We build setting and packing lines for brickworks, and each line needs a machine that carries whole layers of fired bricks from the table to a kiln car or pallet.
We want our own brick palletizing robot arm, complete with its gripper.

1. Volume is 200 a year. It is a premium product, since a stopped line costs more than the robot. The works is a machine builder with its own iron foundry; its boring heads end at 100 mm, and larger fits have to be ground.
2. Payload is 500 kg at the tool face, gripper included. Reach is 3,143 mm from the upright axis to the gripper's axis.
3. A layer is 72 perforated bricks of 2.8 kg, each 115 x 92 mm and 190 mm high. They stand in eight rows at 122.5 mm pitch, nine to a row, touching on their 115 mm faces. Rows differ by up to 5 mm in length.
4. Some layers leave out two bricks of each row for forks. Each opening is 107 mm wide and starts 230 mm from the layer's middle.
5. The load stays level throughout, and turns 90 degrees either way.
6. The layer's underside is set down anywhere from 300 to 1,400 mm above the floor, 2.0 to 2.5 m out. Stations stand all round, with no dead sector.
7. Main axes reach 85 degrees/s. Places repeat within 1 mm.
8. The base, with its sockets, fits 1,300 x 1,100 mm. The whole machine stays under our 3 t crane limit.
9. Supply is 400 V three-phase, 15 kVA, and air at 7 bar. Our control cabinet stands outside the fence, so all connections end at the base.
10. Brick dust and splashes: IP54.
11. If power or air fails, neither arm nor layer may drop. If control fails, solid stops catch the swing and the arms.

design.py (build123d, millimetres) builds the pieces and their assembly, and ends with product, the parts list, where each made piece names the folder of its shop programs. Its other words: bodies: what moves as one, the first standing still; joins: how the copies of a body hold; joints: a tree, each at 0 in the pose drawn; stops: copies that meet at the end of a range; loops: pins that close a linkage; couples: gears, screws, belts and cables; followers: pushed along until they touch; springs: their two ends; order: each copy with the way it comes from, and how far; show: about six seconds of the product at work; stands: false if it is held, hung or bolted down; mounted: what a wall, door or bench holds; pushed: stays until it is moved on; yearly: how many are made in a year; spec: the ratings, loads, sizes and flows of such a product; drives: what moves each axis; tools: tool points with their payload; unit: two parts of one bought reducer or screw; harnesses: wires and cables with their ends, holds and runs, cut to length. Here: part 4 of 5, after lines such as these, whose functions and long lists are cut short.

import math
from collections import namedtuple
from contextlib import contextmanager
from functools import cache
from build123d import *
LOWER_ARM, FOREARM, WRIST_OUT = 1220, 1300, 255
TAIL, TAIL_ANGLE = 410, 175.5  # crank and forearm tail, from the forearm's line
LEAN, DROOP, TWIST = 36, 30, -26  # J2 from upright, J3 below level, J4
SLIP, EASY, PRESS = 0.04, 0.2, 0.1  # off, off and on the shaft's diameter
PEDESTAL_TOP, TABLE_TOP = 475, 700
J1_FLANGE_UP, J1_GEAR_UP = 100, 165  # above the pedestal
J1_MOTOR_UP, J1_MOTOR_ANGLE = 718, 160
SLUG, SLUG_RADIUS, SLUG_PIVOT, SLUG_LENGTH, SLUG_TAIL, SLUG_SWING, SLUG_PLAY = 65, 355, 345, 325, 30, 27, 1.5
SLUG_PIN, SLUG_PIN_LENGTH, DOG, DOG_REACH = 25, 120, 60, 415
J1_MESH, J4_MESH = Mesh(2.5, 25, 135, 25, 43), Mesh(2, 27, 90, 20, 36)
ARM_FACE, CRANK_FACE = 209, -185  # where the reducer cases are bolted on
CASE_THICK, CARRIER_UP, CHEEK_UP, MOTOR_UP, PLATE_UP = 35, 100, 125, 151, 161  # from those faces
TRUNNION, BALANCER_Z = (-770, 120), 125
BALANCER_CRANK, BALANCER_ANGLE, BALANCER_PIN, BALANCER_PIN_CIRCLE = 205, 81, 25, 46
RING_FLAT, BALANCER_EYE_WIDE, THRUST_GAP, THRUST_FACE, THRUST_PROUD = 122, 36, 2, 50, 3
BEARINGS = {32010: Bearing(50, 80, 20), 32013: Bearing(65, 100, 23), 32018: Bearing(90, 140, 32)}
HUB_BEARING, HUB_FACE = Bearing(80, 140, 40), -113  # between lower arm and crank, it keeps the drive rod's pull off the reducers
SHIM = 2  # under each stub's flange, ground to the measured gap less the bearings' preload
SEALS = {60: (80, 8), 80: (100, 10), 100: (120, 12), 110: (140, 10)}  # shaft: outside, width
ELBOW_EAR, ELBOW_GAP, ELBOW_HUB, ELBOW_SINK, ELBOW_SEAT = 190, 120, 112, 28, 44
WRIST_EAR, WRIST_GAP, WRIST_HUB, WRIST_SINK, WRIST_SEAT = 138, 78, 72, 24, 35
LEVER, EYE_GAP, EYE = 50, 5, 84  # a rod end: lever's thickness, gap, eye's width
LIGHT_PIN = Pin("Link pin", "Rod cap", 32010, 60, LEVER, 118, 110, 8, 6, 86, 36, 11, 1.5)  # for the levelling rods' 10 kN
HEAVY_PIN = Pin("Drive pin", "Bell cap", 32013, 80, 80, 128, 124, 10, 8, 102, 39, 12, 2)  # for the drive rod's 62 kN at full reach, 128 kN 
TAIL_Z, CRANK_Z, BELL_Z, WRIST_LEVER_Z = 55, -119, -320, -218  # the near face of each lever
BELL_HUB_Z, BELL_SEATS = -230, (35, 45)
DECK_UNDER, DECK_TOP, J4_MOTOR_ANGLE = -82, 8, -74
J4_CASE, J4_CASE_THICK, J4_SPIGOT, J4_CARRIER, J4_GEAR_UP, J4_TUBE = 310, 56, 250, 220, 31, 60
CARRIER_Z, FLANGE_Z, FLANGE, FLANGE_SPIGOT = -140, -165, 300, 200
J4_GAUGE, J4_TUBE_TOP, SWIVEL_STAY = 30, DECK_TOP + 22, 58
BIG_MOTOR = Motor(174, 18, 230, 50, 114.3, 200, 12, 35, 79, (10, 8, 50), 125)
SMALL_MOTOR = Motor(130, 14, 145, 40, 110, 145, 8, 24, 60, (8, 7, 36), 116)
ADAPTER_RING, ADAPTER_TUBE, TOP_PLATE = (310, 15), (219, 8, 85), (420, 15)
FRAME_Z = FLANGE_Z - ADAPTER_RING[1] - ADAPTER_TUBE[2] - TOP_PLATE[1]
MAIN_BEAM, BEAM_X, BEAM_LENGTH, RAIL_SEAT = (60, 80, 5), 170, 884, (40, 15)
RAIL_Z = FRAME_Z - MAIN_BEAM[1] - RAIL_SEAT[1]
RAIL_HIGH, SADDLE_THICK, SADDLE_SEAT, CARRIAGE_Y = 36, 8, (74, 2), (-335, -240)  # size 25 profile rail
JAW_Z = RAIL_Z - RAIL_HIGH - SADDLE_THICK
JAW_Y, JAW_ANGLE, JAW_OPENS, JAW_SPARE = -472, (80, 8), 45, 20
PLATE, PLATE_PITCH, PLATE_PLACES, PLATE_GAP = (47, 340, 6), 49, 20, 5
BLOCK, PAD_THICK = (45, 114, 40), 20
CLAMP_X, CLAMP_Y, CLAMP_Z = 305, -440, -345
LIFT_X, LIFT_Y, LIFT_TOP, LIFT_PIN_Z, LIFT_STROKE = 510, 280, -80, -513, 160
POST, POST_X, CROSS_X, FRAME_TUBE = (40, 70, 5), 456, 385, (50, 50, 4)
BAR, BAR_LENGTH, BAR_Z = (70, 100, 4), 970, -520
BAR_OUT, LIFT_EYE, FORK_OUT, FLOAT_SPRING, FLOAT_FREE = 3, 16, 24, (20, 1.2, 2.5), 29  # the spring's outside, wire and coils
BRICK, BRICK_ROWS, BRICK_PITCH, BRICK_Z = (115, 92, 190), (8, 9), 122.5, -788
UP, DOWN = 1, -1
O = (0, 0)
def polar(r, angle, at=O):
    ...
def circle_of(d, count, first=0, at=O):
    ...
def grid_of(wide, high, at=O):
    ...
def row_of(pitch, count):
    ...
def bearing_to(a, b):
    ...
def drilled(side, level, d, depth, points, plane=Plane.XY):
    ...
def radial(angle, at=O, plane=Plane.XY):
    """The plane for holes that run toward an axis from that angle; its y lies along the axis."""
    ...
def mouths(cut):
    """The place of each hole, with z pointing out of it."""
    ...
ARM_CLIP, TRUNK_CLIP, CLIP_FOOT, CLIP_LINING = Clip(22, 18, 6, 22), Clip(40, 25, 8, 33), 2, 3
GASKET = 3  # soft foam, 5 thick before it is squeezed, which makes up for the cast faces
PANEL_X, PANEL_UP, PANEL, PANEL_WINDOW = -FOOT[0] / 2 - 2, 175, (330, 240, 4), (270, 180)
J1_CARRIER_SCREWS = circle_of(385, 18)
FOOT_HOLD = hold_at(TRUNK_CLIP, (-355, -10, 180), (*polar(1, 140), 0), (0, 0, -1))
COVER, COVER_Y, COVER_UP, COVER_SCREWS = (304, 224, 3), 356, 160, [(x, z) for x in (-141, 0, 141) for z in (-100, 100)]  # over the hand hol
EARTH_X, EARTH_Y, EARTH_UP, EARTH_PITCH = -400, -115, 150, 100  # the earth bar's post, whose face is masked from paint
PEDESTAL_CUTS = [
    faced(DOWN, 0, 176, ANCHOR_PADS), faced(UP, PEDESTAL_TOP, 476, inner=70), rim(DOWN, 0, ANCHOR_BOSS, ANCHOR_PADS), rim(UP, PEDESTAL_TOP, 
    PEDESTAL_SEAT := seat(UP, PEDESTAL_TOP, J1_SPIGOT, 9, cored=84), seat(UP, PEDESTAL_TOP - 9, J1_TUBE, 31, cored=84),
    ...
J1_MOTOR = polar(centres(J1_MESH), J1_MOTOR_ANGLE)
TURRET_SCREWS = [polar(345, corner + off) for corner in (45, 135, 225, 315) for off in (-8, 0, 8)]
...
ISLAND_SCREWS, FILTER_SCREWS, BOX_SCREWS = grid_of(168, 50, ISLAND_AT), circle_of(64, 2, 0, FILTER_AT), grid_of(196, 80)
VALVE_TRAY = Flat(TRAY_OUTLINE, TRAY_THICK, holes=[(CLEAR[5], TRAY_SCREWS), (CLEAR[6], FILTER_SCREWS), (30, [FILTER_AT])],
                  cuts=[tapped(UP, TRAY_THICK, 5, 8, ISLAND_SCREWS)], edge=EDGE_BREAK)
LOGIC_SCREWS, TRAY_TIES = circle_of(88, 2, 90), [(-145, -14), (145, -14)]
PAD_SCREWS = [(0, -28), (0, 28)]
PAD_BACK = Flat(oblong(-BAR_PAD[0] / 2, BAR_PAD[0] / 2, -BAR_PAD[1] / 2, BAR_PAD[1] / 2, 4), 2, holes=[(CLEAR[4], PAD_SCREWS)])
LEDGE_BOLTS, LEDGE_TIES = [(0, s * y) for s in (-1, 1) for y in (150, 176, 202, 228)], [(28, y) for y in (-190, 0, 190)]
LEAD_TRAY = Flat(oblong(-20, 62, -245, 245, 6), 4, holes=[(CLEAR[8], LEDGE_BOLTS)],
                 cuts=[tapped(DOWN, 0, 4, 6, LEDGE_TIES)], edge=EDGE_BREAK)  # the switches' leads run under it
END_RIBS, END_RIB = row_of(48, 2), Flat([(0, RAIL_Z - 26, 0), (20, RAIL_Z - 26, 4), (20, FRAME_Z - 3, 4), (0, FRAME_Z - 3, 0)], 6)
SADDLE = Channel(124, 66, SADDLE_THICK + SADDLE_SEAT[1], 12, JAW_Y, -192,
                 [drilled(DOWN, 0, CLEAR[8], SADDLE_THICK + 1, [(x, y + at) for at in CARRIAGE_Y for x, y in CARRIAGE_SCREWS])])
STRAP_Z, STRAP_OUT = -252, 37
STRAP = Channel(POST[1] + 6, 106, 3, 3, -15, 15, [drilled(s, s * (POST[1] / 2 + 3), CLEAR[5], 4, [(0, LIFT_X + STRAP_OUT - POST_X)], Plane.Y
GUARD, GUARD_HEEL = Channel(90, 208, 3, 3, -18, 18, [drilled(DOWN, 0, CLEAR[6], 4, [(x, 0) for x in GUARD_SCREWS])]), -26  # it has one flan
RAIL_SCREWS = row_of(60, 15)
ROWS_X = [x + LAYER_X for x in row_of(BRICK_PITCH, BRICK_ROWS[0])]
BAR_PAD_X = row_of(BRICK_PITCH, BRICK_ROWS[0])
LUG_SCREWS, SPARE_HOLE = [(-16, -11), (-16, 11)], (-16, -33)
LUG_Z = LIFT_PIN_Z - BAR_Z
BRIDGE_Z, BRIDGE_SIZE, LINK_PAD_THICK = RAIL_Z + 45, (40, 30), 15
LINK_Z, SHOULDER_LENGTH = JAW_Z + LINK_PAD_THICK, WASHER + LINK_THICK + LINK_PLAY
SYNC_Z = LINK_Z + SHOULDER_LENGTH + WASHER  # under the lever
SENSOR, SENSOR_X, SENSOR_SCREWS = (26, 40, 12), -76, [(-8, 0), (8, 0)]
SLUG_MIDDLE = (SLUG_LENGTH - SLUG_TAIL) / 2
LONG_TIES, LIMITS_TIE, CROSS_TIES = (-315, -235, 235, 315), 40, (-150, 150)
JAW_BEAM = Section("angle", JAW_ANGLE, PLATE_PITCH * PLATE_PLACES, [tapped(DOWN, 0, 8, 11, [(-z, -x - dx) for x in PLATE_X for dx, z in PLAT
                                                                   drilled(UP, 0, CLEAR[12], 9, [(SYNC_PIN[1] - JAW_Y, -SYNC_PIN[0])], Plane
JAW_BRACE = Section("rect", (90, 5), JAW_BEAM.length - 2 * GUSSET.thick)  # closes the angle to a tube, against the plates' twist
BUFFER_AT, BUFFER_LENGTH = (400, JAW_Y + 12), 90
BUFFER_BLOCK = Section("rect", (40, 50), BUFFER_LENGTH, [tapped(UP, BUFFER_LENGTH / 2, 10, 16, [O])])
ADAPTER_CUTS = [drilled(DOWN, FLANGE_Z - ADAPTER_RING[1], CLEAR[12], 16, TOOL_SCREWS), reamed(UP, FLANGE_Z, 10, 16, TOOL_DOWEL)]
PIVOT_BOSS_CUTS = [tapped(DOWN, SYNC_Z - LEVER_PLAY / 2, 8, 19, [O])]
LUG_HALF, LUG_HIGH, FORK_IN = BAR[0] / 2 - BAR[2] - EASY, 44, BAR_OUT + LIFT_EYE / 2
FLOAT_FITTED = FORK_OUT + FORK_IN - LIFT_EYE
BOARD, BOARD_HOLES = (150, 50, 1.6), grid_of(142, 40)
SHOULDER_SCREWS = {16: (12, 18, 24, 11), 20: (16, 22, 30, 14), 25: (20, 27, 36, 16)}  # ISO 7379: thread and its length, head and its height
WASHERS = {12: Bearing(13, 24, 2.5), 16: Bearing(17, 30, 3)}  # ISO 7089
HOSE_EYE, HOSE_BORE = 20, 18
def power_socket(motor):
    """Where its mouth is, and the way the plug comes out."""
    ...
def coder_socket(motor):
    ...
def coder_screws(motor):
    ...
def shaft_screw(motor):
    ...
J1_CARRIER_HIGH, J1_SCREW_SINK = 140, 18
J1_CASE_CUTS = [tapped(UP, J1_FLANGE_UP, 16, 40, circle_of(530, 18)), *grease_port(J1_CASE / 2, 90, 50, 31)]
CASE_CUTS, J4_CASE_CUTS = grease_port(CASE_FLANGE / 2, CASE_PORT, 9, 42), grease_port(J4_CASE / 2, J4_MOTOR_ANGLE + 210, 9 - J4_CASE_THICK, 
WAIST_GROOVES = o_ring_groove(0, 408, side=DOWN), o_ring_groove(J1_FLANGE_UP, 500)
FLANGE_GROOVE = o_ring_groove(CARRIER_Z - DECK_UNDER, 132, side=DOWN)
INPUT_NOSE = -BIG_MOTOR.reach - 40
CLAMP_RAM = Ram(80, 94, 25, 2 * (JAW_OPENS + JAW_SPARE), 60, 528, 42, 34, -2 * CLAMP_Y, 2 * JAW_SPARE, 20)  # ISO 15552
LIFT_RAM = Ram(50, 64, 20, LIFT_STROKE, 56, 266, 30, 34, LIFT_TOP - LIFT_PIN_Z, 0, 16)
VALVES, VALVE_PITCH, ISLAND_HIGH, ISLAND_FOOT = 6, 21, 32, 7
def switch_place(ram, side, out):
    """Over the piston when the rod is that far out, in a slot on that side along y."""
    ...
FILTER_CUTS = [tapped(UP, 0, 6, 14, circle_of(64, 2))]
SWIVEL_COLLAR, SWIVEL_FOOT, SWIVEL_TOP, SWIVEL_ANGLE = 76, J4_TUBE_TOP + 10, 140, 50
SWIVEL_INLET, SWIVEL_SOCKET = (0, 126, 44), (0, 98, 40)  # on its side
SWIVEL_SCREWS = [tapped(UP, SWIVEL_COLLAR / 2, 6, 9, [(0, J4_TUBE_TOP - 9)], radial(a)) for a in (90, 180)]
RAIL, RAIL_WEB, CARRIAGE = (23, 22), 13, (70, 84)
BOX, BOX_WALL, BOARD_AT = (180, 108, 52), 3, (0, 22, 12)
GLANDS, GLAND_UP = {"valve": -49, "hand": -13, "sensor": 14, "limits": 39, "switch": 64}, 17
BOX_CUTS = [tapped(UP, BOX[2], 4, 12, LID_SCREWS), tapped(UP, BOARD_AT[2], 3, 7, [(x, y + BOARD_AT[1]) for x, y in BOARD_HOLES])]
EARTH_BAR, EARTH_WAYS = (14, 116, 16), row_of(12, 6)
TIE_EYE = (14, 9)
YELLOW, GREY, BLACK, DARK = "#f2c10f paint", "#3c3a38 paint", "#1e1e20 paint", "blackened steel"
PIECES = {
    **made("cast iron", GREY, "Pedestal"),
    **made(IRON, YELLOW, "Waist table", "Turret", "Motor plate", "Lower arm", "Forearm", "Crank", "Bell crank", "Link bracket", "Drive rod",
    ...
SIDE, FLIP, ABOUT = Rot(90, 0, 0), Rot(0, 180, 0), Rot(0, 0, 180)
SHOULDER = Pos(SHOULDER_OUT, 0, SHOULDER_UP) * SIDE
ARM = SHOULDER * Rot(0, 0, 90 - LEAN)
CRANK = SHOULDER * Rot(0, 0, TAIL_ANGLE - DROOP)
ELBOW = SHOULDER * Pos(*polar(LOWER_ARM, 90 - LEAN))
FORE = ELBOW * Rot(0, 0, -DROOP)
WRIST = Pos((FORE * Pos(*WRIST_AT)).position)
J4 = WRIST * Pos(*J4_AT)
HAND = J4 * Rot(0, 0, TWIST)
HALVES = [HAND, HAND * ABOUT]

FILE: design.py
BALANCER = SHOULDER * Pos(*TRUNNION, BALANCER_Z) * Rot(0, 0, bearing_to(TRUNNION, polar(BALANCER_CRANK, BALANCER_ANGLE + 90 - LEAN))) * Plane.YZ.location
ON_PANEL = Plane((PANEL_X - GASKET, 0, PANEL_UP), (0, -1, 0), (-1, 0, 0)).location
ON_TRAY = HAND * Pos(0, -TRAY_Y, FRAME_Z)
ISLAND, REGULATOR = ON_TRAY * Pos(*ISLAND_AT, TRAY_THICK), ON_TRAY * Pos(*FILTER_AT)
ON_BOX = HAND * Pos(0, TRAY_Y, FRAME_Z) * FLIP
SHOULDER_DRIVES = {"J2": SHOULDER * Pos(0, 0, ARM_FACE), "J3": SHOULDER * Pos(0, 0, CRANK_FACE) * FLIP}
MOTORS = {"J1": Pos(*J1_MOTOR, J1_MOTOR_UP) * Rot(0, 0, J1_MOTOR_ANGLE + 180),
          **{axis: face * Pos(0, 0, MOTOR_UP) for axis, face in SHOULDER_DRIVES.items()},
          "J4": WRIST * Pos(*J4_MOTOR, DECK_TOP) * Rot(0, 0, J4_MOTOR_ANGLE + 180)}
CLAMP_RAMS = [HAND * Plane((x, CLAMP_Y, CLAMP_Z), (0, 0, 1), (0, 1, 0)).location for x in (-CLAMP_X, CLAMP_X)]
LIFT_CORNERS = [HAND * Pos(x, y) * Rot(0, 0, 180 * (x < 0)) for x, y in grid_of(2 * LIFT_X, 2 * LIFT_Y)]  # x points outward
LIFT_RAMS = [corner * Pos(0, 0, LIFT_TOP) * Rot(180, 0, 0) for corner in LIFT_CORNERS]


def lift(z):
    return Pos(0, 0, z)


def point(frame, *xyz):
    return [round(v, 3) for v in (frame * Pos(*(xyz or O))).position]


def way(frame, *xyz):
    return [round(v, 6) for v in (frame * Pos(*(xyz or (0, 0, 1)))).position - frame.position]


# ---------------------------------------------------------------- every copy, in the order of assembly
# Socket screws are class 12.9. Every screw and set screw goes in with medium thread locker.
PLACES, BODIES, JOINS, ORDER, CLIPS, BONDS = {}, {}, [], [], {}, {}
benches = [ORDER]
ABOVE, BELOW = [0, 0, 1], [0, 0, -1]


def put(piece, body, places, source=UP, travel=60, on=None, by="press", also=False):
    """Copies of a piece, which come from source (UP or DOWN their own z, or a direction) and may be joined to the copies in on. also: in one step with the last."""
    names = []
    for place in places if isinstance(places, list) else [places]:
        PLACES.setdefault(piece, []).append(place)
        name = f"{piece}-{len(PLACES[piece])}"
        BODIES.setdefault(body, []).append(name)
        JOINS.extend([name, other, by] for other in ([on] if isinstance(on, str) else on or []))
        comes = source if isinstance(source, list) else way(place, 0, 0, source)
        if also or names and benches[-1][-1]["from"] == comes:
            benches[-1][-1]["put"].append(name)
        else:
            benches[-1].append({"put": [name], "from": comes, "travel": travel})
        names.append(name)
    return names if isinstance(places, list) else names[0]


@contextmanager
def group(name, source, travel):
    """What is put inside is built on the bench, and then brought in as one."""
    benches.append([])
    yield
    steps = benches.pop()
    benches[-1] += [{"group": name, "steps": steps}, {"put": [f"@{name}"], "from": source, "travel": travel}]


def screws(d, length, body, frame, holes, over=0, kind="Screw", aside=0):
    """Screws in a set of holes, their heads bearing that far over its mouths. aside: each is first brought in that far toward the frame's axis."""
    piece = f"{kind} M{d}x{length}"
    standard, finish = {"Screw": ("ISO4762", DARK), "Bolt": ("ISO4017", "zinc steel"), "Button screw": ("ISO7380", "zinc steel"),
                        "Painted screw": ("ISO4762", YELLOW)}[kind]
    PIECES[piece] = {"bought": f"{standard} M{d}x{length}", "finish": finish}
    names = put(piece, body, [f * mouth * lift(over) for f in (frame if isinstance(frame, list) else [frame]) for mouth in mouths(holes)], travel=length + 2)
    if aside:
        step = benches[-1].pop()
        benches[-1] += [{"put": [name], "path": [[step["travel"] * v for v in step["from"]], way(frame, *polar(aside, bearing_to(O, p)), 0)]} for name, p in zip(names, holes.points)]
    return names


def at(points, level=0, side=UP, plane=Plane.XY):
    return drilled(side, level, 0, 0, points, plane)


def fit_o_ring(body, frame, groove, source=UP):
    bore = round(groove.d) - 6
    PIECES[f"O-ring {bore}"] = {"bought": f"ORING {bore}x3", "material": "rubber NBR"}
    put(f"O-ring {bore}", body, frame * mouths(groove)[0] * lift(-groove.depth / 2), source)


def fit_ports(piece, body, frame, *cuts):
    put(piece, body, [frame * mouth for cut in cuts if cut.kind == "tap" for mouth in mouths(cut)], travel=40)


def fit_locators(face, points, base, turn=Pos()):
    """A dowel and a diamond pin that is relieved toward it, both pressed half their length into a face."""
    for piece, spot in zip(("Dowel 12x30", "Diamond pin 12x30"), points):
        put(piece, "turret", face * Pos(*spot) * Rot(0, 0, bearing_to(*points)) * turn * lift(-15), on=base)


def fit_needles(place, housing, outer_body, inner_body):
    """A needle bearing whose outer face lies on z = 0, and its thrust washer."""
    put("Needle bearing outer", outer_body, place * lift(-NEEDLE_BEARING.width), on=housing)
    put("Needle bearing inner", inner_body, place * lift(-NEEDLE_BEARING.width), also=True)
    put("Thrust washer", outer_body, place)


def fit_bearing(number, floor, housing, outer_body, inner_body):
    put(f"Bearing cup {number}", outer_body, floor, on=housing)
    put(f"Bearing cone {number}", inner_body, floor, also=True)


def fit_seal(shaft, face, housing, body):
    """A pivot's seal, its lip and its open side outward at z = 0."""
    put(f"Lip seal {shaft}", body, face * FLIP, DOWN, on=housing)


def fit_clip(name, body, frame, hold):
    """A clip for the arm's harness, and the earth screw beside it."""
    place, clip = frame * hold.plane.location, hold.clip
    CLIPS[name] = put(f"Cable clamp {clip.bore}", body, place, travel=20), place * Pos(0, clip.out, clip.bore / 2 + CLIP_LINING)
    screws(clip.screw, 2 * clip.screw, body, place, at([O], CLIP_FOOT))
    if hold.bond:
        stud = place * Pos(hold.bond, 0) * Rot(0, 0, 180 * (hold.bond < 0))
        put("Lock washer", body, stud, travel=20)
        BONDS[body] = screws(6, 12, body, stud, at([O], LOCK_WASHER + EARTH_LUG))[0], stud * lift(LOCK_WASHER), name


def fit_servo(axis, body, motor, pinion=None, mesh=None):
    """A motor with its coder and its pinion or input gear, on an O-ring."""
    size, frame, spinning = "Main" if motor is BIG_MOTOR else "Wrist", MOTORS[axis], f"{axis} rotor"
    shaft = frame * Rot(0, 0, 180 / mesh.pinion if mesh else 0)
    put(f"{size} O-ring", body, frame * lift(-1.15))
    with group(f"{axis} motor", way(frame), 400):
        parts = [put(f"{size} servo", body, frame), put(f"{size} rotor", spinning, shaft, also=True)]
        put(f"{size} pulse coder", body, frame)  # it comes coupled to the rotor
        screws(4, 16, body, frame, coder_screws(motor), 8)
        put(f"{size} key", spinning, shaft, way(shaft, 1, 0, 0), 20)
        parts.append(put(pinion or "Shoulder reducer input", spinning, shaft, DOWN, 90))
        if pinion:
            put(f"{size} end washer", spinning, shaft * lift(-motor.reach - 4.5), DOWN)
            screws(8, 20, spinning, shaft, shaft_screw(motor), 4.5)
        else:
            screws(8, 55, spinning, shaft, at([O], INPUT_NOSE, DOWN))
    screws(motor.screw, 35 if motor is BIG_MOTOR else 25, body, frame, at(circle_of(motor.circle, 4, 45), motor.flange))
    return parts


def fit_rod(piece, pin, place, source, levers, frames):
    """A rod with its bearings and seals. Gives its two ends, for fit_pin."""
    body, mouth, ends = piece.lower(), -pin.lever - EYE_GAP, []
    with group(body, source, 300):
        rod = put(piece, body, place)
        for lever, frame in zip(levers, frames):
            for floor in (lift(mouth - pin.seat), lift(mouth - EYE + pin.seat) * FLIP):
                fit_bearing(pin.bearing, frame * floor, rod, body, lever)
            fit_seal(pin.body, frame * lift(mouth - 2), rod, body)
            ends.append((pin, rod, body, lever, frame))
    return ends


def fit_pin(pin, rod, body, lever, frame):
    """The pin slides in by hand and is turned to its screw holes; the locknut then sets the cones."""
    put(pin.name, lever, frame, travel=pin.lever + 90)
    screws(pin.screw, 25 if pin is LIGHT_PIN else 30, lever, frame, pin_cuts(pin)[0], kind="Painted screw")
    put(f"Locknut M{BEARINGS[pin.bearing].bore}", lever, frame * lift(cone_face(pin, DOWN)) * FLIP, travel=25)
    put(pin.cap, body, lid := frame * lift(eye_middle(pin) - EYE / 2) * FLIP, travel=15, on=rod, by="glue")
    fit_ports("Grease nipple", *((lever, frame * lift(-PIN_NIPPLE_SUNK), PIN_GREASE) if pin is LIGHT_PIN else (body, lid, *BELL_CAP_CUTS)))


# pedestal and waist
NECK, SERVOS = lift(PEDESTAL_TOP), {}
put("Pedestal", "base", Pos())
put("Foot seal", "base", Pos(), DOWN, on="Pedestal-1", by="glue")
put("Waist tube", "base", Pos(), on="Pedestal-1")
put("Earth bar", "base", ON_EARTH := Plane((EARTH_X, EARTH_Y, EARTH_UP), (0, 1, 0), (-1, 0, 0)).location)
screws(6, 16, "base", Pos(), EARTH_HOLES, 4)
fit_clip("foot", "base", Pos(), FOOT_HOLD)
put("Stop slug", "stop slug", (ON_SLUG := Pos(-SLUG_RADIUS, 0, SLUG_PIVOT) * Rot(-SLUG_SWING, 0, 0)) * lift(SLUG_MIDDLE), ABOVE, 150)
put(f"Shoulder screw {SLUG_PIN}x{SLUG_PIN_LENGTH}", "base", mouths(SLUG_HOLE)[0], travel=150)
fit_o_ring("base", NECK, WAIST_GROOVES[0], DOWN)
put("Waist reducer carrier", "base", NECK, travel=300)
put("Waist reducer case", "turret", NECK, also=True)
put("Waist reducer input", "J1 gear", NECK * Rot(0, 0, J1_MOTOR_ANGLE), also=True)
screws(16, 150, "base", NECK, at(J1_CARRIER_SCREWS, J1_CARRIER_HIGH - J1_SCREW_SINK))
put("Waist gear", "J1 gear", wheel := NECK * lift(J1_GEAR_UP) * Rot(0, 0, J1_MOTOR_ANGLE), travel=120)
screws(8, 25, "J1 gear", wheel, J1_GEAR_CUTS[0])
fit_o_ring("turret", NECK, WAIST_GROOVES[1])
put("Waist table", "turret", Pos(), travel=220)
screws(16, 130, "turret", Pos(), at(J1_CASE_SCREWS, TABLE_TOP - 20))
put("Lip seal 100", "turret", lift(TABLE_TOP + 8 - SEALS[100][1]), on="Waist table-1")
fit_ports("Grease nipple", "turret", NECK, J1_CASE_CUTS[-1])
fit_ports("Grease plug", "turret", Pos(), TABLE_GREASE)
fit_locators(lift(TABLE_TOP), TURRET_DOWELS, "Waist table-1")
put("Turret", "turret", SHOULDER, ABOVE, 100)
screws(16, 50, "turret", Pos(), at(TURRET_SCREWS, TABLE_TOP - 25, DOWN), aside=400)
put("Stop buffer", "turret", [SHOULDER * m for m in mouths(TURRET_BUFFERS)])
for name, hold in zip(("waist", "shoulder"), TURRET_HOLDS):
    fit_clip(name, "turret", SHOULDER, hold)
SERVOS["J1"] = fit_servo("J1", "turret", BIG_MOTOR, "Waist pinion", J1_MESH)

# shoulder
with group("arm and crank", way(ARM, 1, 0, 0), 600):
    put("Lower arm", "lower arm", ARM)
    put("Bumper", "lower arm", [ARM * m for m in mouths(ARM_BUMPERS)])
    put("Stop buffer", "lower arm", [ARM * mouths(cut)[0] for cut in ARM_BUFFERS])
    fit_ports("Grease nipple", "lower arm", ARM, *ELBOW_GREASE)
    for k, hold in enumerate(ARM_HOLDS, 1):
        fit_clip(f"arm {k}", "lower arm", ARM, hold)
    with group("crank", way(ARM, 0, 0, -1), 60):
        put("Hub bearing inner", "crank", CRANK * lift(HUB_FACE + 1), on=put("Crank", "crank", CRANK))
        put("Hub bearing outer", "lower arm", ARM * lift(HUB_FACE + 1), also=True)  # it floats along its seat
for (axis, face), body, angle in zip(SHOULDER_DRIVES.items(), ("lower arm", "crank"), (90 - LEAN, DROOP - TAIL_ANGLE)):
    put("Shoulder reducer case", body, face * Rot(0, 0, angle), travel=220)
    put("Shoulder reducer carrier", "turret", face, also=True)
    screws(12, 55, body, face * Rot(0, 0, angle), at(CASE_SCREWS, CASE_THICK))
    fit_o_ring("turret", face, PLATE_GROOVE, DOWN)
    put("Lip seal 60", "turret", face * lift(MOTOR_UP - 21), on=put("Motor plate", "turret", face))
    screws(12, 70, "turret", face, at(CARRIER_SCREWS, MOTOR_UP))
    screws(16, 45, "turret", face, at(PLATE_SCREWS, PLATE_UP - PLATE_SINK))
    fit_ports("Grease nipple", "turret", face, PLATE_GREASE)
    fit_ports("Grease plug", body, face * Rot(0, 0, angle), *CASE_CUTS)
    SERVOS[axis] = fit_servo(axis, "turret", BIG_MOTOR)
    fit_clip(f"{axis} window", "turret", SHOULDER, WINDOW_HOLDS[axis])
put("Plug guard", "turret", SHOULDER_DRIVES["J2"] * Pos(0, GUARD_Y, PLATE_UP))
screws(6, 12, "turret", SHOULDER_DRIVES["J2"], GUARD_HOLES, GUARD.thick)

# balancer, closed under a press
PISTON, ROD_EYE = BALANCER * lift(PISTON_Z), BALANCER * lift(BALANCER_SPAN) * Plane.YZ.location.inverse()
with group("balancer", way(BALANCER, 1, 0, 0), 300):
    can = put("Balancer can", "balancer", BALANCER)
    put("Trunnion ring", "balancer", BALANCER, DOWN, 200, can, "weld")
    with group("balancer head", way(BALANCER), 320):
        head = put("Balancer head", "balancer", BALANCER, on=can, by="weld")
        put("Spring guide", "balancer", BALANCER * lift(GUIDE_TOP - SPRING_GUIDE[2]), DOWN, on=head, by="weld")
    for name, spring in SPRINGS.items():
        put(name, "balancer", PISTON * lift(spring.step), DOWN, 700)
    with group("balancer plunger", way(BALANCER, 0, 0, -1), 800):
        put("Balancer rod", "balancer rod", PISTON)
        put("Balancer piston", "balancer rod", PISTON, DOWN, 80)
        put("Stop nut M24", "balancer rod", PISTON * lift(-PISTON_THICK) * FLIP)
        band = put("Guide band", "balancer rod", PISTON * lift(BAND_Z), ABOVE)
        benches[-1][-1] = {"put": [band], "in_place": "wound"}
    put("Balancer lid", "balancer", BALANCER, DOWN)
    for cut in CAN_CUTS:
        screws(6, 16, "balancer", BALANCER, cut)
    fit_ports("Grease nipple", "balancer", BALANCER, LID_GREASE)
    put("Rod bush", "balancer", BALANCER * lift(CAN_FRONT - 29), travel=150, on=head)
    eye = put("Balancer eye", "balancer rod", ROD_EYE, way(BALANCER))  # tightened against the rod's shoulder with strong thread locker
    for side in (UP, DOWN):
        fit_needles(BALANCER * mouths(at([O], side * RING_FLAT, side, Plane.XZ))[0], "Trunnion ring-1", "balancer", "turret")
        fit_needles(ROD_EYE * mouths(at([O], side * BALANCER_EYE_WIDE / 2, side))[0], eye, "balancer rod", "lower arm")
for piece, body, frames in (("Trunnion pin", "turret", [SHOULDER * mouths(at([TRUNNION], face, side))[0] for side, face in TRUNNION_FACES.items()]),
                            ("Eye pin", "lower arm", [ARM * Pos(*BALANCER_EYE, CLEVIS_FACE) * FLIP])):
    put(piece, body, frames, travel=115)
    screws(6, 16, body, frames, BALANCER_PIN_CUTS[0], kind="Button screw")
put("Rod cap", "turret", SHOULDER * Pos(*TRUNNION, 322), on="Turret-1", by="glue")

# forearm, drive rod and bell crank
EARS = [ARM * Pos(*ELBOW_AT), ARM * Pos(*ELBOW_AT) * FLIP]
WRIST_EARS = [WRIST * SIDE, WRIST * SIDE * FLIP]
with group("forearm", way(ARM, 1, 0, 0), 400):
    forearm = put("Forearm", "forearm", FORE)
    for dam in GREASE_DAMS:
        put(f"Sealing cap {dam.d}", "forearm", FORE * mouths(dam)[0] * lift(10 - dam.depth), on=forearm)
    for elbow_ear, wrist_ear in zip(EARS, WRIST_EARS):
        fit_bearing(32018, elbow_ear * lift(ELBOW_HUB - ELBOW_SEAT), forearm, "forearm", "lower arm")
        fit_bearing(32013, wrist_ear * lift(WRIST_HUB - WRIST_SEAT), forearm, "forearm", "wrist")
        fit_seal(110, elbow_ear * lift(ELBOW_HUB - 1), forearm, "forearm")
        fit_seal(80, wrist_ear * lift(WRIST_HUB - 1), forearm, "forearm")
    for k, hold in enumerate(FOREARM_HOLDS, 1):
        fit_clip(f"forearm {k}", "forearm", FORE, hold)
for stub, ear in zip(("Elbow stub", "Elbow trunnion"), EARS):
    put("Elbow shim", "lower arm", ear * lift(ELBOW_FLOOR - SHIM))
    put(stub, "lower arm", ear * lift(ELBOW_FLOOR), travel=140)
    screws(10, 30, "lower arm", ear * lift(ELBOW_FLOOR), ELBOW_STUB_CUTS[0])
put("Elbow cap", "lower arm", EARS[0] * lift(ELBOW_EAR), on="Lower arm-1", by="glue")
screws(4, 8, "lower arm", EARS[0] * lift(ELBOW_EAR), ELBOW_CAP_CUTS[0], kind="Button screw")
CRANK_END, TAIL_END = CRANK * Pos(*CRANK_PIN, CRANK_FAR) * FLIP, FORE * Pos(*TAIL_AT, TAIL_Z)
EYE_MIDDLE, DRIVE_MIDDLE = -eye_middle(LIGHT_PIN), -eye_middle(HEAVY_PIN)
drive_ends = fit_rod("Drive rod", HEAVY_PIN, SHOULDER * Pos(*polar(TAIL, TAIL_ANGLE - DROOP), TAIL_Z - DRIVE_MIDDLE) * Rot(0, 0, 90 - LEAN), way(ARM, 0, 1, 0),
                     ("crank", "forearm"), (CRANK_END, TAIL_END))
for rod_end in drive_ends:
    fit_pin(*rod_end)
with group("bell crank", way(ELBOW, 0, 0, -1), 200):
    bell = put("Bell crank", "bell crank", ELBOW)
    for floor in (lift(BELL_HUB_Z - BELL_SEATS[0]), lift(BELL_FAR + BELL_SEATS[1]) * FLIP):
        fit_bearing(32013, ELBOW * floor, bell, "bell crank", "lower arm")
    fit_seal(80, ELBOW * lift(BELL_HUB_Z - 1), bell, "bell crank")
put("Locknut M65", "lower arm", EARS[1] * lift(ELBOW_FLOOR + BELL_NUT))
put("Bell cap", "bell crank", ELBOW * lift(BELL_FAR) * FLIP, on=bell, by="glue")
fit_ports("Grease nipple", "bell crank", ELBOW * lift(BELL_FAR) * FLIP, *BELL_CAP_CUTS)

# wrist
DECK = J4 * lift(DECK_UNDER)
with group("wrist", [1, 0, 0], 300):
    housing = put("Wrist housing", "wrist", WRIST)
    fit_o_ring("wrist", WRIST, DECK_GROOVE)
    fit_clip("wrist", "wrist", WRIST, WRIST_HOLD)
    with group("wrist reducer", BELOW, 120):
        put("Wrist reducer case", "wrist", DECK)
        put("Wrist reducer carrier", "hand", HAND * lift(DECK_UNDER), also=True)
        put("Wrist reducer input", "J4 gear", DECK * Rot(0, 0, J4_MOTOR_ANGLE), also=True)
        put("Wrist gear", "J4 gear", wheel := DECK * lift(J4_GEAR_UP) * Rot(0, 0, J4_MOTOR_ANGLE))
        screws(6, 20, "J4 gear", wheel, J4_GEAR_CUTS[0])
    screws(10, 75, "wrist", DECK, at(J4_CASE_SCREWS, -J4_CASE_THICK, DOWN))
    fit_o_ring("hand", DECK, FLANGE_GROOVE)
    with group("tool flange", BELOW, 220):
        put("Wrist tube", "hand", HAND, on=put("Tool flange", "hand", HAND), by="glue")  # retaining compound, which also keeps the grease in
        put("Dowel 10x24", "hand", HAND * Pos(*TOOL_DOWEL[0], FLANGE_Z - 14), DOWN, on="Tool flange-1")
        put("Diamond pin 10x24", "hand", HAND * Pos(*CARRIER_DOWEL[0], CARRIER_Z - 14) * Rot(0, 0, bearing_to(O, CARRIER_DOWEL[0])), on="Tool flange-1")
    screws(12, 50, "hand", HAND, TOOL_FLANGE_CUTS[0])
    put("Lip seal 60", "wrist", J4 * lift(DECK_TOP - SEALS[60][1]), on=housing)
    put("Dowel 10x60", "wrist", J4 * Pos(SWIVEL_STAY, 0, DECK_TOP - 18), on=housing)
    with group("rotary joint", ABOVE, 40):
        put("Swivel rotor", "hand", HAND)
        put("Swivel stator", "wrist", J4, also=True)
    put("Set screw", "hand", [HAND * mouths(cut)[0] * lift(-SLIP) for cut in SWIVEL_SCREWS], travel=12)
    SERVOS["J4"] = fit_servo("J4", "wrist", SMALL_MOTOR, "Wrist pinion", J4_MESH)
    fit_ports("Grease nipple", "wrist", WRIST, WRIST_GREASE, *WRIST_EAR_GREASE)
    fit_ports("Grease plug", "wrist", DECK, *J4_CASE_CUTS)
for ear in WRIST_EARS:
    put("Wrist shim", "wrist", ear * lift(WRIST_FLOOR - SHIM))
    put("Wrist stub", "wrist", ear * lift(WRIST_FLOOR), travel=120)
    screws(8, 25, "wrist", ear * lift(WRIST_FLOOR), WRIST_STUB_CUTS[0])
    put("Wrist cap", "wrist", ear * lift(WRIST_EAR), on=housing, by="glue")
with group("hose post", ABOVE, 40):
    put("Hose post", "wrist", foot := WRIST * Pos(*HOSE_POST_AT, DECK_TOP))
    put("Jam nut", "wrist", foot, DOWN)
put("Hose clamp", "wrist", foot * lift(POST_HIGH))

# levelling rods
fit_locators(SHOULDER * lift(FAR_CHEEK), BRACKET_DOWELS, "Turret-1", FLIP)
REAR_ENDS = [frame * Pos(*REAR_PIN, BELL_Z) for frame in (SHOULDER, ELBOW)]
FRONT_ENDS = [ELBOW * Pos(*FRONT_PIN, BELL_FAR) * FLIP, WRIST * SIDE * Pos(*FRONT_PIN, WRIST_LEVER_Z)]
with group("rear link", way(SHOULDER, 0, 0, -1), 300):
    lower_end, upper_end = fit_rod("Rear rod", LIGHT_PIN, REAR_ENDS[0] * lift(-EYE_MIDDLE) * Rot(0, 0, 90 - LEAN), ABOVE, ("turret", "bell crank"), REAR_ENDS)
    put("Link bracket", "turret", SHOULDER)
    fit_pin(*lower_end)
screws(16, 60, "turret", SHOULDER, at(BRACKET_SCREWS, BELL_PARTING, DOWN))
fit_pin(*upper_end)
for rod_end in fit_rod("Front rod", LIGHT_PIN, ELBOW * Pos(*FRONT_PIN, BELL_FAR + EYE_MIDDLE - FRONT_ROD.offset) * Rot(0, 0, -DROOP), way(FORE, 0, 1, 0), ("bell crank", "wrist"), FRONT_ENDS):
    fit_pin(*rod_end)

# connector panel
PANEL_FACE = ON_PANEL * lift(PANEL[2])
put("Panel gasket", "base", ON_PANEL * lift(-GASKET), on="Pedestal-1", by="glue")
with group("connector panel", way(ON_PANEL), 80):
    put("Connector panel", "base", ON_PANEL)
    for piece, where, holes in zip(("Power socket", "Signal socket", "Battery box"), (*SOCKETS, BATTERY_AT), (SOCKET_SCREWS, SOCKET_SCREWS, BATTERY_SCREWS)):
        put(piece, "base", PANEL_FACE * Pos(*where))
        screws(4, 8, "base", PANEL_FACE, at(grid_of(*holes, where), 4))
    put("Air inlet", "base", PANEL_FACE * Pos(*AIR_INLET))
    put("Inlet nut", "base", ON_PANEL * Pos(*AIR_INLET) * FLIP)
    put("Earth stud", "base", PANEL_FACE * Pos(*EARTH_STUD))
    put("Lock washer", "base", ON_PANEL * Pos(*EARTH_STUD) * FLIP)
    for z in (LOCK_WASHER, LOCK_WASHER + EARTH_NUT + EARTH_LUG):
        put("Nut M6", "base", ON_PANEL * Pos(*EARTH_STUD) * FLIP * lift(z))
screws(6, 16, "base", Pos(), PANEL_HOLES, PANEL[2] + GASKET)


def weld_frame():
    neck = put("Adapter neck", "hand", HAND * lift(FLANGE_Z - ADAPTER_RING[1] - ADAPTER_TUBE[2] / 2))
    put("Adapter ring", "hand", HAND, on=neck, by="weld")
    plate = put("Frame plate", "hand", HAND * lift(FRAME_Z), DOWN, on=neck, by="weld")
    beams = put("Frame beam", "hand", [half * Pos(BEAM_X, 0, FRAME_Z - MAIN_BEAM[1] / 2) * SIDE for half in HALVES], BELOW, on=plate, by="weld")
    for half, beam in zip(HALVES, beams):
        put("Rail seat", "hand", half * Pos(BEAM_X, 0, RAIL_Z + RAIL_SEAT[1] / 2) * SIDE, BELOW, on=beam, by="weld")
    bridge = put("Bridge", "hand", HAND * lift(BRIDGE_Z) * Plane.YZ.location, BELOW, on=beams, by="weld")
    put("Pivot boss", "hand", HAND, DOWN, on=bridge, by="weld")
    level = FRAME_Z + FRAME_TUBE[1] / 2
    longs = put("Long beam", "hand", [half * Pos(0, -LIFT_Y, level) * Plane.YZ.location for half in HALVES], ABOVE, on=beams, by="weld")
    put("Cross beam", "hand", [half * Pos(CROSS_X, 0, level) * SIDE for half in HALVES], ABOVE, on=longs, by="weld")
    for k, corner in enumerate(LIFT_CORNERS):
        post = put("Cylinder post", "hand", corner * Pos(POST_X - LIFT_X, 0, (LIFT_TOP + FRAME_Z) / 2), way(corner, 1, 0, 0), on=longs[k % 2], by="weld")
        put("Post cap", "hand", corner * lift(LIFT_TOP), on=post, by="weld")

def fit_jaw(body, half, gap):
    plates = [half * Pos(x, JAW_Y, JAW_Z) * SIDE for x in PLATE_X]
    filler = plates.pop(gap)
    places = PLATE_X[:gap] + PLATE_X[gap + 1:]
    saddles = [half * Pos(x, 0, JAW_Z) for x in (-BEAM_X, BEAM_X)]
    wall, end, middle = JAW_ANGLE[1], JAW_BEAM.length / 2, JAW_Z - PLATE[1] + BLOCK[1] / 2
    with group(body, BELOW, 150):
        beam = put("Jaw beam", body, half * Plane((0, JAW_Y, JAW_Z), (0, 1, 0), (-1, 0, 0)).location)
        gussets = put("Gusset", body, [half * Pos(x, JAW_Y + wall, JAW_Z - wall) * Plane.YZ.location for x in (-end, end - GUSSET.thick)], BELOW, 90, beam, "weld")
        out = wall + sum(JAW_BRACE.sizes) / 2 / math.sqrt(2)
        put("Jaw brace", body, half * Pos(0, JAW_Y + out, JAW_Z - out) * Plane.YZ.location * Rot(0, 0, 45), BELOW, 90, [beam, *gussets], "weld")
        put("Saddle", body, saddles, on=beam, by="weld")
        sides = [half * Pos(x - CLAMP_LUG.thick / 2, 0) * Plane.YZ.location for x in (-CLAMP_X, CLAMP_X)]
        lugs = put("Clamp lug", body, sides, ABOVE, on=beam, by="weld")
        put("Link pad", body, half * Pos(*SYNC_PIN, JAW_Z + LINK_PAD_THICK / 2) * SIDE, ABOVE, on=beam, by="weld")
        buffers = [half * Pos(s * BUFFER_AT[0], BUFFER_AT[1], JAW_Z + BUFFER_BLOCK.sizes[1] / 2) * SIDE for s in (-1, 1)]
        put("Buffer block", body, buffers, ABOVE, on=beam, by="weld")
        put("Bumper", body, [place * lift(BUFFER_LENGTH / 2) for place in buffers])
        for side, lug in zip(sides, lugs):
            put("Pin bush", body, side * Pos(CLAMP_Y, CLAMP_Z), travel=25, on=lug)
        put("Clamp plate", body, plates)
        put("Filler plate", body, filler)
        screws(8, 16, body, [*plates, filler], at(PLATE_BOLTS, PLATE[2]), kind="Bolt")
        blocks = put("Pad block", body, [half * Pos(x, JAW_Y + BLOCK[2] / 2, middle) for x in places], way(half, 0, 1, 0))
        screws(6, 20, body, plates, at(BLOCK_BOLTS, PLATE[2]), kind="Button screw")
        pads = put("Clamp pad", body, [half * Pos(x, JAW_Y + BLOCK[2] + PAD_THICK / 2, middle) for x in places], way(half, 0, 1, 0))
        JOINS.extend([pad, block, "glue"] for pad, block in zip(pads, blocks))
    screws(8, 20, body, saddles, SADDLE.cuts[0])


def fit_clevis(d, length, half, body, frame):
    """A shoulder screw with its self-locking nut, through a fork that lies about the frame's origin, across its z."""
    screw, seat_at = SHOULDER_SCREWS[d][0], max(half, length + 0.2 - half)
    put(f"Shoulder screw {d}x{length}", body, frame * lift(half), travel=length + 24)
    put(f"Washer M{screw}", body, frame * FLIP * lift(seat_at), travel=24)
    put(f"Stop nut M{screw}", body, frame * FLIP * lift(seat_at + WASHERS[screw].width), travel=24)


def fit_bar(body, middle):
    pads = [middle * turn * Pos(x, -BAR[0] / 2) * SIDE for turn in (Pos(), ABOUT) for x in BAR_PAD_X]
    lugs = [middle * lift(LUG_Z) * turn * Pos(BAR_LENGTH / 2, 0) for turn in (Pos(), FLIP)]
    with group(body, BELOW, 350):
        put("Parting bar", body, middle * Plane.YZ.location)
        for lug in lugs:
            put("Bar lug", body, lug, way(lug, 1, 0, 0))
            for side in (UP, DOWN):
                screws(8, 16, body, lug, at(LUG_SCREWS, side * BAR[0] / 2, side, Plane.XZ), kind="Button screw")
        backs = put("Pad back", body, pads)
        JOINS.extend([pad, back, "glue"] for pad, back in zip(put("Bar pad", body, [place * lift(PAD_BACK.thick) for place in pads]), backs))
        screws(4, 6, body, pads, at(PAD_SCREWS, PAD_BACK.thick), kind="Button screw")
    for x in (-LIFT_X, LIFT_X):
        pin = middle * Pos(x, 0, LUG_Z) * SIDE
        put("Float spring", body, pin * lift(FORK_OUT - FLOAT_FITTED), BELOW, 40)
        fit_clevis(LIFT_RAM.pin, 60, LUG_HALF, body, pin)


JAWS, BARS, LINKS = ("near jaw", "far jaw"), ("near bar", "far bar"), ("near link", "far link")
with group("gripper", BELOW, 100):
    weld_frame()
    put("Grommet", "hand", HAND * lift(FRAME_Z), travel=130, on="Frame plate-1")
    ledges = [half * Pos(CROSS_X, 0, FRAME_Z - LEAD_TRAY.thick) for half in HALVES]
    put("Lead tray", "hand", ledges, DOWN)
    screws(8, 16, "hand", ledges, at(LEDGE_BOLTS, side=DOWN), kind="Bolt")
    MOUNTS = {**{("long", x): HAND * Pos(x, -LIFT_Y, FRAME_Z + FRAME_TUBE[1]) * Rot(0, 0, 90 - math.copysign(25, x)) for x in LONG_TIES[1:3]},
              **{("long", x): HAND * Pos(x, -LIFT_Y, FRAME_Z + FRAME_TUBE[1]) * Rot(0, 0, 90) for x in LONG_TIES[::3]},
              **{(s, y): HAND * Pos(s * CROSS_X, y, FRAME_Z + FRAME_TUBE[1]) * Rot(0, 0, 90 - 90 * s) for s in (-1, 1) for y in CROSS_TIES},
              **{("plate", k): HAND * Pos(*p, FRAME_Z) * Rot(0, 0, 90) * FLIP for k, p in enumerate(PLATE_TIES)},
              **{("ledge", s, k): ledge * Pos(*p) * Rot(0, 0, 90 * s) * FLIP for s, ledge in zip((1, -1), ledges) for k, p in enumerate(LEDGE_TIES[::s])},
              **{("beam", s): HAND * Plane((s * LONG_TIES[-1], LIFT_Y + FRAME_TUBE[0] / 2, FRAME_Z + FRAME_TUBE[1] / 2), (s, 0, 0), (0, 1, 0)).location for s in (-1, 1)},
              ("beam", 0): HAND * Pos(-LIMITS_TIE, LIFT_Y, FRAME_Z + FRAME_TUBE[1]) * Rot(0, 0, 90),
              **{("tray", s): HAND * Pos(x, TRAY_Y + y, FRAME_Z + TRAY_THICK) * Rot(0, 0, 90 - 90 * s) for s, (x, y) in zip((-1, 1), TRAY_TIES)}}
    rails = [half * Pos(BEAM_X, 0, RAIL_Z) for half in HALVES]
    put("Guide rail", "hand", rails, DOWN)
    screws(6, 25, "hand", rails, at([(0, y) for y in RAIL_SCREWS], -RAIL_WEB, DOWN))
    for body, half in zip(JAWS, HALVES):
        for y in CARRIAGE_Y[::-1]:
            put("Guide carriage", body, [half * Pos(x, y, RAIL_Z) for x in (-BEAM_X, BEAM_X)], way(half, 0, -1, 0), 260)
        ends = [half * Pos(x, -BEAM_LENGTH / 2) * SIDE for x in (-BEAM_X, BEAM_X)]
        for place in ends:
            put("End rib", "hand", [place * Plane((x + END_RIB.thick / 2, 0, BEAM_END.thick), (0, 0, 1), (-1, 0, 0)).location for x in END_RIBS], way(place), 20, put("Beam end", "hand", place), "weld")
        screws(6, 16, "hand", ends, at(END_SCREWS, BEAM_END.thick))
    put("Valve tray", "hand", ON_TRAY)
    put("Box tray", "hand", ON_BOX * FLIP)
    screws(5, 12, "hand", [ON_TRAY, ON_BOX * FLIP], at(TRAY_SCREWS, TRAY_THICK))
    put("Tie mount", "hand", list(MOUNTS.values()))
    screws(4, 8, "hand", list(MOUNTS.values()), at([O], 4), kind="Button screw")
    put("Logic box", "hand", ON_LOGIC := ON_BOX * FLIP * lift(TRAY_THICK))
    screws(4, 8, "hand", ON_LOGIC, at(LOGIC_SCREWS, 4))
    put("Air regulator", "hand", REGULATOR, DOWN, 160)
    screws(6, 16, "hand", REGULATOR, FILTER_CUTS[0], TRAY_THICK)
    put("Valve island", "hand", ISLAND)
    screws(5, 12, "hand", ON_TRAY, VALVE_TRAY.cuts[0], ISLAND_FOOT)
    put("Junction box", "hand", ON_BOX, travel=160)
    screws(5, 10, "hand", ON_BOX, at(BOX_SCREWS, 4))
    ENTRIES = {name: ON_BOX * Pos(x, -BOX[1] / 2, GLAND_UP) * SIDE for name, x in GLANDS.items()}
    put("Hand socket", "hand", HAND_SOCKET := ENTRIES.pop("hand"), travel=20)
    put("Gland", "hand", list(ENTRIES.values()), travel=20)
    put("Hand board", "hand", ON_BOX * Pos(*BOARD_AT))
    screws(3, 6, "hand", ON_BOX, BOX_CUTS[1], BOARD[2])
    # The sensor sees the lever's end only while the jaws stand where a layer stops them: neither open, nor shut on nothing.
    put("Grip sensor", "hand", ON_BRIDGE := HAND * Plane((SENSOR_X, BRIDGE_SIZE[0] / 2, BRIDGE_Z), (-1, 0, 0), (0, 1, 0)).location)
    screws(4, 20, "hand", ON_BRIDGE, at(SENSOR_SCREWS, SENSOR[2]))
    with group("centring lever", BELOW, 40):
        lever = HAND * lift(SYNC_Z) * Rot(0, 0, SYNC_ANGLE)
        put("Lever bush", "centring lever", lever, on=put("Centring lever", "centring lever", lever))
    put("Wrist end washer", "hand", HAND * mouths(PIVOT_BOSS_CUTS[0])[0])
    screws(8, 20, "hand", HAND, PIVOT_BOSS_CUTS[0], 4)
    for k, ram in enumerate(CLAMP_RAMS):
        put("Clamp cylinder", JAWS[0], ram, BELOW, 200)
        put("Clamp piston", JAWS[1], ram, also=True)
        put("Clamp switch", JAWS[0], [ram * switch_place(CLAMP_RAM, -1, CLAMP_RAM.stroke)] * (k == 0), also=True)
    for body, link, half, gap in zip(JAWS, LINKS, HALVES, (PLATE_GAP, PLATE_PLACES - 1 - PLATE_GAP)):  # the gaps face each other
        fit_jaw(body, half, gap)
        put("Link washer", body, half * Pos(*SYNC_PIN, LINK_Z), travel=20)
        with group(link, way(half, 0, -1, 0), 560):
            along = half * Pos(*SYNC_PIN, LINK_Z + WASHER + LINK_PLAY / 2) * Rot(0, 0, bearing_to(SYNC_PIN, SYNC_END))
            put("Link bush", link, [along * Pos(x, 0, (LINK_THICK - LINK_BUSH.width) / 2) for x in (0, SYNC_LENGTH)], on=put("Centring link", link, along))
        put("Shoulder screw 16x16", body, half * Pos(*SYNC_PIN, LINK_Z + SHOULDER_LENGTH), travel=40)
        put("Link washer", "centring lever", half * Pos(*SYNC_END, SYNC_Z - WASHER), way(half, -1, 0, 0), 40)
        put("Shoulder screw 16x16", "centring lever", half * Pos(*SYNC_END, SYNC_Z - SHOULDER_LENGTH) * FLIP)
    for ram, outward in zip(CLAMP_RAMS, (SIDE, SIDE * FLIP)):
        for body, z in zip(JAWS, (0, CLAMP_RAM.reach)):
            fit_clevis(CLAMP_RAM.pin, 2 * CLAMP_RAM.pin, CLAMP_RAM.pin, body, ram * lift(z) * outward)
    for k, (corner, ram) in enumerate(zip(LIFT_CORNERS, LIFT_RAMS)):
        inner, outer = (corner * turn * Pos(STRAP.thick - STRAP_OUT, 0, STRAP_Z) * Plane.YZ.location for turn in (Pos(), ABOUT))
        put("Strap pad", "hand", inner, on=f"Cylinder post-{k + 1}", by="glue")
        put("Lift cylinder", "hand", ram, way(corner, 1, 0, 0), 100)
        put("Lift piston", BARS[k % 2], ram, also=True)
        put("Lift switch", "hand", [ram * switch_place(LIFT_RAM, 1 if k < 2 else -1, out) for out in (0, LIFT_STROKE)], also=True)
        screws(8, 20, "hand", corner, at(LIFT_SCREWS, LIFT_TOP + POST_CAP.thick))
        with group(f"strap {k + 1}", way(corner, 1, 0, 0), 140):
            strap = put("Cylinder strap", "hand", corner * Plane((STRAP_OUT, 0, STRAP_Z), (0, 1, 0), (-1, 0, 0)).location)
            put("Strap pad", "hand", outer, travel=120, on=strap, by="glue")
        for side in (UP, DOWN):
            screws(5, 8, "hand", corner, at([(POST_X - LIFT_X, STRAP_Z)], side * STRAP.wide / 2, side, Plane.XZ))
    for body, half in zip(BARS, HALVES):
        fit_bar(body, half * Pos(0, -LIFT_Y - BAR_OUT, BAR_Z))
LAST_BOLT = screws(12, 30, "hand", HAND, ADAPTER_CUTS[0], kind="Bolt", aside=150)[-1]

# covers that go on after the harness, and the work
put(f"Sealing cap {FOREARM_HOLE}", "forearm", [FORE * mouths(hole)[0] * lift(-4) for hole in FOREARM_PLUGS], on=forearm)
put(f"Sealing cap {ARM_HOLE}", "lower arm", [ARM * mouths(hole)[0] * lift(-2) for hole in ARM_PLUGS], on="Lower arm-1")
for side, holes in zip((UP, DOWN), COVER_HOLES):
    land = mouths(at([(0, COVER_UP)], side * COVER_Y, side, Plane.XZ))[0]
    put("Cover gasket", "base", land, on="Pedestal-1", by="glue")
    put("Hand hole cover", "base", land * lift(GASKET))
    screws(6, 16, "base", Pos(), holes, COVER[2] + GASKET)
put("Junction box lid", "hand", ON_BOX * lift(BOX[2]))
screws(4, 12, "hand", ON_BOX, BOX_CUTS[0], 4)
ORDER[-2:] = [{"put": step["put"], "path": [[0, 0, -14], way(HAND, 0, 220, 0)]} for step in ORDER[-2:]]  # in over the far jaw
for y in row_of(BRICK[1], BRICK_ROWS[1]):
    put("Brick", "bricks", [HAND * Pos(x, y, BRICK_Z) for x in ROWS_X], DOWN, 200)


# ---------------------------------------------------------------- cables and hoses
# All rails come from the controller's cabinet, whose stop circuit cuts the amplifiers and drops the brakes.
#   3 x 400 V from the servo amplifiers, 22 A each for J1 to J3, 8 A for J4: power socket, one screened, PUR-sheathed 1 kV torsion cable to each motor
#   90 V DC from the brake outputs, 0.4 A each: power socket, a pair in each motor's cable
#   5 V, 0.3 A each, and a serial pair from the axis card: signal socket, one screened cable to each pulse coder
#   6 V from the battery box, fused at 0.5 A: a pair in each pulse coder's cable, which keeps the count when the power is off
#   24 V, 0.8 A, fused at 1.6 A in the cabinet, four outputs and six inputs: signal socket, screened hand cable, rotary joint, hand board, then valve island and sensors.
#   The controller lifts only with AIR_OK (supply), CLAMP_OK (pressure in both clamp lines) and GRIPPED (jaws standing on a layer). It goes down over a layer
#   only with OPEN_OK (jaws fully open) and with UP_OK or DOWN_OK (all four lift cylinders at that end), whichever the layer's pattern asks.
#   earth: from the power socket to each motor in its own cable, and from its leading contact to the earth bar on the pedestal; from there to panel, turret and both arms
#   air at 7 bar: inlet, 10 mm hose, rotary joint, regulator, valve island, six cylinders
CORE_COLOURS = ("brown", "blue", "black", "white", "grey", "pink", "violet", "red", "orange", "green", "yellow", "turquoise")
COILS = ("CLAMP", "RELEASE", "BARS_DOWN", "BARS_UP")
LIMITS = ("UP_OK", "DOWN_OK", "OPEN_OK")
HAND_NETS, VALVE_NETS = ("+24V", "GND", *COILS, "AIR_OK", "CLAMP_OK", "GRIPPED", *LIMITS), (*COILS, "GND", "+24V_FUSED", "CLAMP_OK")
SENSOR_FEED, SENSOR_PINS = ("+24V_FUSED", "GND"), (1, 3, 4, 2, 5)  # IEC 60947-5-2
SWITCH_NETS, SENSOR_NETS, LIMIT_NETS = (*SENSOR_FEED, "AIR_OK"), (*SENSOR_FEED, "GRIPPED"), (*SENSOR_FEED, *LIMITS)
CODER_NETS, CODER_CORES = ("5V", "0V", "RD+", "RD-", "6V", "6V_RETURN"), ("0.5 mm2 brown", "0.5 mm2 blue", "0.25 mm2 white", "0.25 mm2 black", "0.25 mm2 red", "0.25 mm2 grey")
MOTOR_PINS = {"M40 6": ("U", "V", "W", "PE", "+", "-"), "M23 6": ("1", "2", "6", "3", "4", "5")}  # U, V, W, earth, brake
WORLD = Pos()
# Free length of each run, named by where it ends.
FREE = {
    "air": 205, "arm 1": 850, "arm 2": 275, "battery": 140, "beam": 230, "clamp 1 port a": 530, "clamp 1 port b": 515, "clamp 1 tie": 385, "clamp 2 port a": 350,
    "clamp 2 port b": 515, "clamp 2 tie": 230, "earth": 285, "earth bar": 140, "far bar down": 230, "far bar up": 215, "far ledge": 200, "forearm 1": 810,
    "forearm 2": 340, "forearm 3": 355, "forearm earth": 78, "hand": 170, "hand plug": 300, "island": 280, "J1 coder": 350, "J1 motor": 440, "J2 coder": 465,
    "J2 motor": 385, "J2 window": 640, "J3 coder": 455, "J3 motor": 370, "J3 window": 515, "J4 coder": 385, "J4 motor": 310, "jaws open": 305, "lift 1 port a": 335,
    "lift 1 port b": 400, "lift 1 valve a": 545, "lift 1 valve b": 530, "lift 2 port a": 335, "lift 2 port b": 400, "lift 2 tie 2": 480, "lift 2 valve a": 470,
    "lift 2 valve b": 435, "lift 3 port a": 335, "lift 3 port b": 400, "lift 3 valve a": 400, "lift 3 valve b": 375, "lift 4 port a": 335, "lift 4 port b": 400,
    "lift 4 tie 2": 480, "lift 4 valve a": 305, "lift 4 valve b": 255, "limits": 150, "limits gland": 51, "limits tie": 215, "lower arm earth": 78,
    "middle ledge": 200, "near bar down": 130, "near bar up": 210, "port 1": 150, "port 2": 150, "port 3": 155, "post": 530, "power": 230, "regulator": 365,
    "rotor air": 85, "rotor lead": 86, "sensor": 150, "sensor gland": 51, "sensor tie": 155, "shoulder": 190, "signal": 95, "socket": 37, "strip": 115,
    "switch": 215, "switch gland": 51, "switch tie": 390, "swivel": 275, "swivel air": 165, "swivel plug": 165, "tray": 180, "turret earth": 78, "valve": 355,
    "valve gland": 51, "valve tie": 390, "waist": 1310, "wrist": 580}


def end(copy, by, frame, mouth, out, **more):
    return {"on": copy, "by": by, "at": point(frame, *mouth), "out": way(frame, *out), **more}


def breakout(frame, where, along):
    return {"at": point(frame, *where), "along": way(frame, *Vector(along).normalized())}


def tie(copy, frame, where, along):
    return {"tie": copy, **breakout(frame, where, along)}


def mount_tie(key, bundle):
    return tie(f"Tie mount-{list(MOUNTS).index(key) + 1}", MOUNTS[key], (TIE_EYE[0], 0, TIE_EYE[1] + bundle / 2 + 0.3), (1, 0, 0))


def run(start, stop, frame=WORLD, *points, cover=None):
    via = [start, FREE.get(stop, 0), *[point(frame, *p) for p in points], stop]
    return {"via": via, "cover": cover} if cover else via


def cable(kind, d, start, stop, nets, amps, first_pin=1, colours=CORE_COLOURS, pins=range(1, 13)):
    return {"kind": kind, "d": d, "from": start, "to": stop,
            "cores": [[net, str(first_pin + k), str(pin), colour, amps] for k, (net, pin, colour) in enumerate(zip(nets, pins, colours))]}


def hose(colour, d, start, stop):
    return {"kind": f"{colour} PU hose", "d": d, "from": start, "to": stop}

def arm_harness():
    swivel = J4 * radial(SWIVEL_ANGLE).location
    ends = {name: end("Connector panel-1", "heavy-duty", PANEL_FACE, (*where, -14), BELOW, drawn=f"{name.title()} socket-1", amps=amps)
            for name, where, amps in zip(("power", "signal"), SOCKETS, (40, 10))}
    ends |= {"air": end("Air inlet-1", "fitting", PANEL_FACE, (*AIR_INLET, -26), BELOW),
             "battery": end("Battery box-1", "Micro-Fit 2x4", PANEL_FACE, (*BATTERY_AT, -10), BELOW),
             "strip": {"by": "strip", **breakout(WORLD, (-455, 22, 165), (1, 0, -0.15))},
             "earth": end("Earth stud-1", "ring M6", ON_PANEL, (*EARTH_STUD, -LOCK_WASHER - EARTH_NUT), (1, 0.6, 0), row=way(ON_PANEL, *BELOW)),
             "earth bar": end("Earth bar-1", "ferrule", ON_EARTH, (EARTH_BAR[0] / 2, 0, 10), (1, 0, 0), row=ABOVE, pitch=EARTH_WAYS[1] - EARTH_WAYS[0]),
             "swivel air": end("Swivel stator-1", "fitting", swivel, SWIVEL_INLET, ABOVE),
             "swivel plug": end("Swivel stator-1", "M12 12", swivel, SWIVEL_SOCKET, ABOVE)}
    cables = [hose("blue torsion-rated", 10, "air", "swivel air"), cable("12x0.25 screened torsion-rated robot cable", 7.6, "signal", "swivel plug", HAND_NETS, 0.8, 17)]
    wires = [["PE", "power.PE", "earth bar.1", "6 mm2 green-yellow flex"], ["PE", "earth.1", "earth bar.2", "6 mm2 green-yellow flex"]]
    for k, (body, (screw, stud, _)) in enumerate(BONDS.items(), 3):
        ends[f"{body} earth"] = end(screw, "ring M6", stud, (0, 0, 0), (1, 0, 0), row=way(stud), after=screw)
        wires.append(["PE", f"earth bar.{k}", f"{body} earth.1", "4 mm2 green-yellow flex"])
    for k, (axis, frame) in enumerate(MOTORS.items()):
        motor, plug, mm2, d, amps = (SMALL_MOTOR, "M23 6", 1.5, 8.8, 8) if axis == "J4" else (BIG_MOTOR, "M40 6", 6, 14, 22)
        servo, angled = SERVOS[axis][0], {} if axis == "J4" else {"exit": way(frame, -1 if axis == "J2" else 1, 0, 0)}
        ends[f"{axis} motor"] = end(servo, plug, frame, *power_socket(motor), **angled)
        ends[f"{axis} coder"] = end(servo.replace("servo", "pulse coder"), "M17 7", frame, *coder_socket(motor), **angled)
        cores = [*[(f"{axis}_{phase}", colour, amps) for phase, colour in zip("UVW", ("brown", "black", "grey"))], ("PE", "green-yellow", 0),
                 (f"{axis}_BK+", "red 0.5 mm2", 0.4), (f"{axis}_BK-", "blue 0.5 mm2", 0.4)]
        cables.append({"kind": f"4x{mm2}+2x0.5 screened PUR robot cable 1000 V", "d": d, "from": "power", "to": f"{axis} motor",
                       "cores": [[net, str((1 + 4 * k, 13 + 2 * k)[n > 3] + n), pin, *core] for n, (pin, (net, *core)) in enumerate(zip(MOTOR_PINS[plug], cores))]})
        nets, sources = [f"{axis}_{net}" for net in CODER_NETS], [*[f"signal.{4 * k + n}" for n in (1, 2, 3, 4)], *[f"battery.{2 * k + n}" for n in (1, 2)]]
        cables.append(cable("6x0.25 screened twisted-pair robot cable", 6.4, "strip", f"{axis} coder", nets, 0.3, 6 * k + 1, CODER_CORES))
        wires += [[net, source, f"strip.{6 * k + n}", core, 0.3] for n, (net, source, core) in enumerate(zip(nets, sources, CODER_CORES), 1)]
    holds = {**{name: {"by": clip, **breakout(eye, (0, 0, 0), (1, 0, 0))} for name, (clip, eye) in CLIPS.items()},
             "post": {"by": "Hose clamp-1", **breakout(WRIST, (*HOSE_POST_AT, DECK_TOP + POST_HIGH + HOSE_EYE), (1, 0, 0))},
             "swivel": breakout(WRIST, (365, 125, 215), (-0.1, 0, -1))}
    runs = [run("foot", "power", cover="ties"), run("foot", "strip"), run("strip", "signal", cover="sleeve"), run("strip", "battery", cover="sleeve"), run("foot", "air"),
            run("foot", "earth bar", cover="ties"), run("foot", "earth", WORLD, (-480, 50, 130)), *[run(hold, f"{body} earth") for body, (*_, hold) in BONDS.items()],
            run("foot", "waist", WORLD, (-210, -140, 165), (-10, -195, 150), (115, -75, 205), (30, 0, 340), cover="braid"),  # a free spiral takes J1's turn: 141 degrees a metre at most
            run("waist", "J1 motor", WORLD, (10, -70, 950), (-70, -160, 920)), run("waist", "J1 coder", WORLD, (-20, -50, 965), (-90, -85, 975)),
            *[r for axis, s in (("J2", -1), ("J3", 1)) for r in (
                run("waist", f"{axis} window", WORLD, (0, s * 75, 955), (-20, s * 250, 860), cover="braid"),
                run(f"{axis} window", f"{axis} motor", WORLD, (210, s * 440, 890)), run(f"{axis} window", f"{axis} coder"))],
            run("waist", "shoulder", cover="braid"), run("shoulder", "arm 1", SHOULDER, (-150, -80, -10), (0, -20, -10), cover="braid"), run("arm 1", "arm 2", cover="braid"),
            run("arm 2", "forearm 1", ARM, (1040, -30, 28), (LOWER_ARM, 0, 24), cover="braid"), run("forearm 1", "forearm 2", cover="braid"), run("forearm 2", "forearm 3", cover="braid"),
            run("forearm 3", "wrist", WRIST, (0, 0, 5), cover="braid"),
            run("wrist", "J4 motor", WRIST, (195, 45, 45), (260, 85, 60), (325, 60, 65)),
            run("wrist", "J4 coder", WRIST, (200, 40, 80), (245, 80, 160), (320, 50, 180)),
            run("wrist", "post", WRIST, (195, 45, 80), (135, 115, 190), (105, 125, 310), cover="blue sleeve"), run("post", "swivel", WRIST, (335, 122, 335), cover="blue sleeve"),
            run("swivel", "swivel air"), run("swivel", "swivel plug")]
    return {"name": "Arm", "after": LAST_BOLT, "ends": ends, "holds": holds, "runs": runs, "wires": wires, "cables": cables}
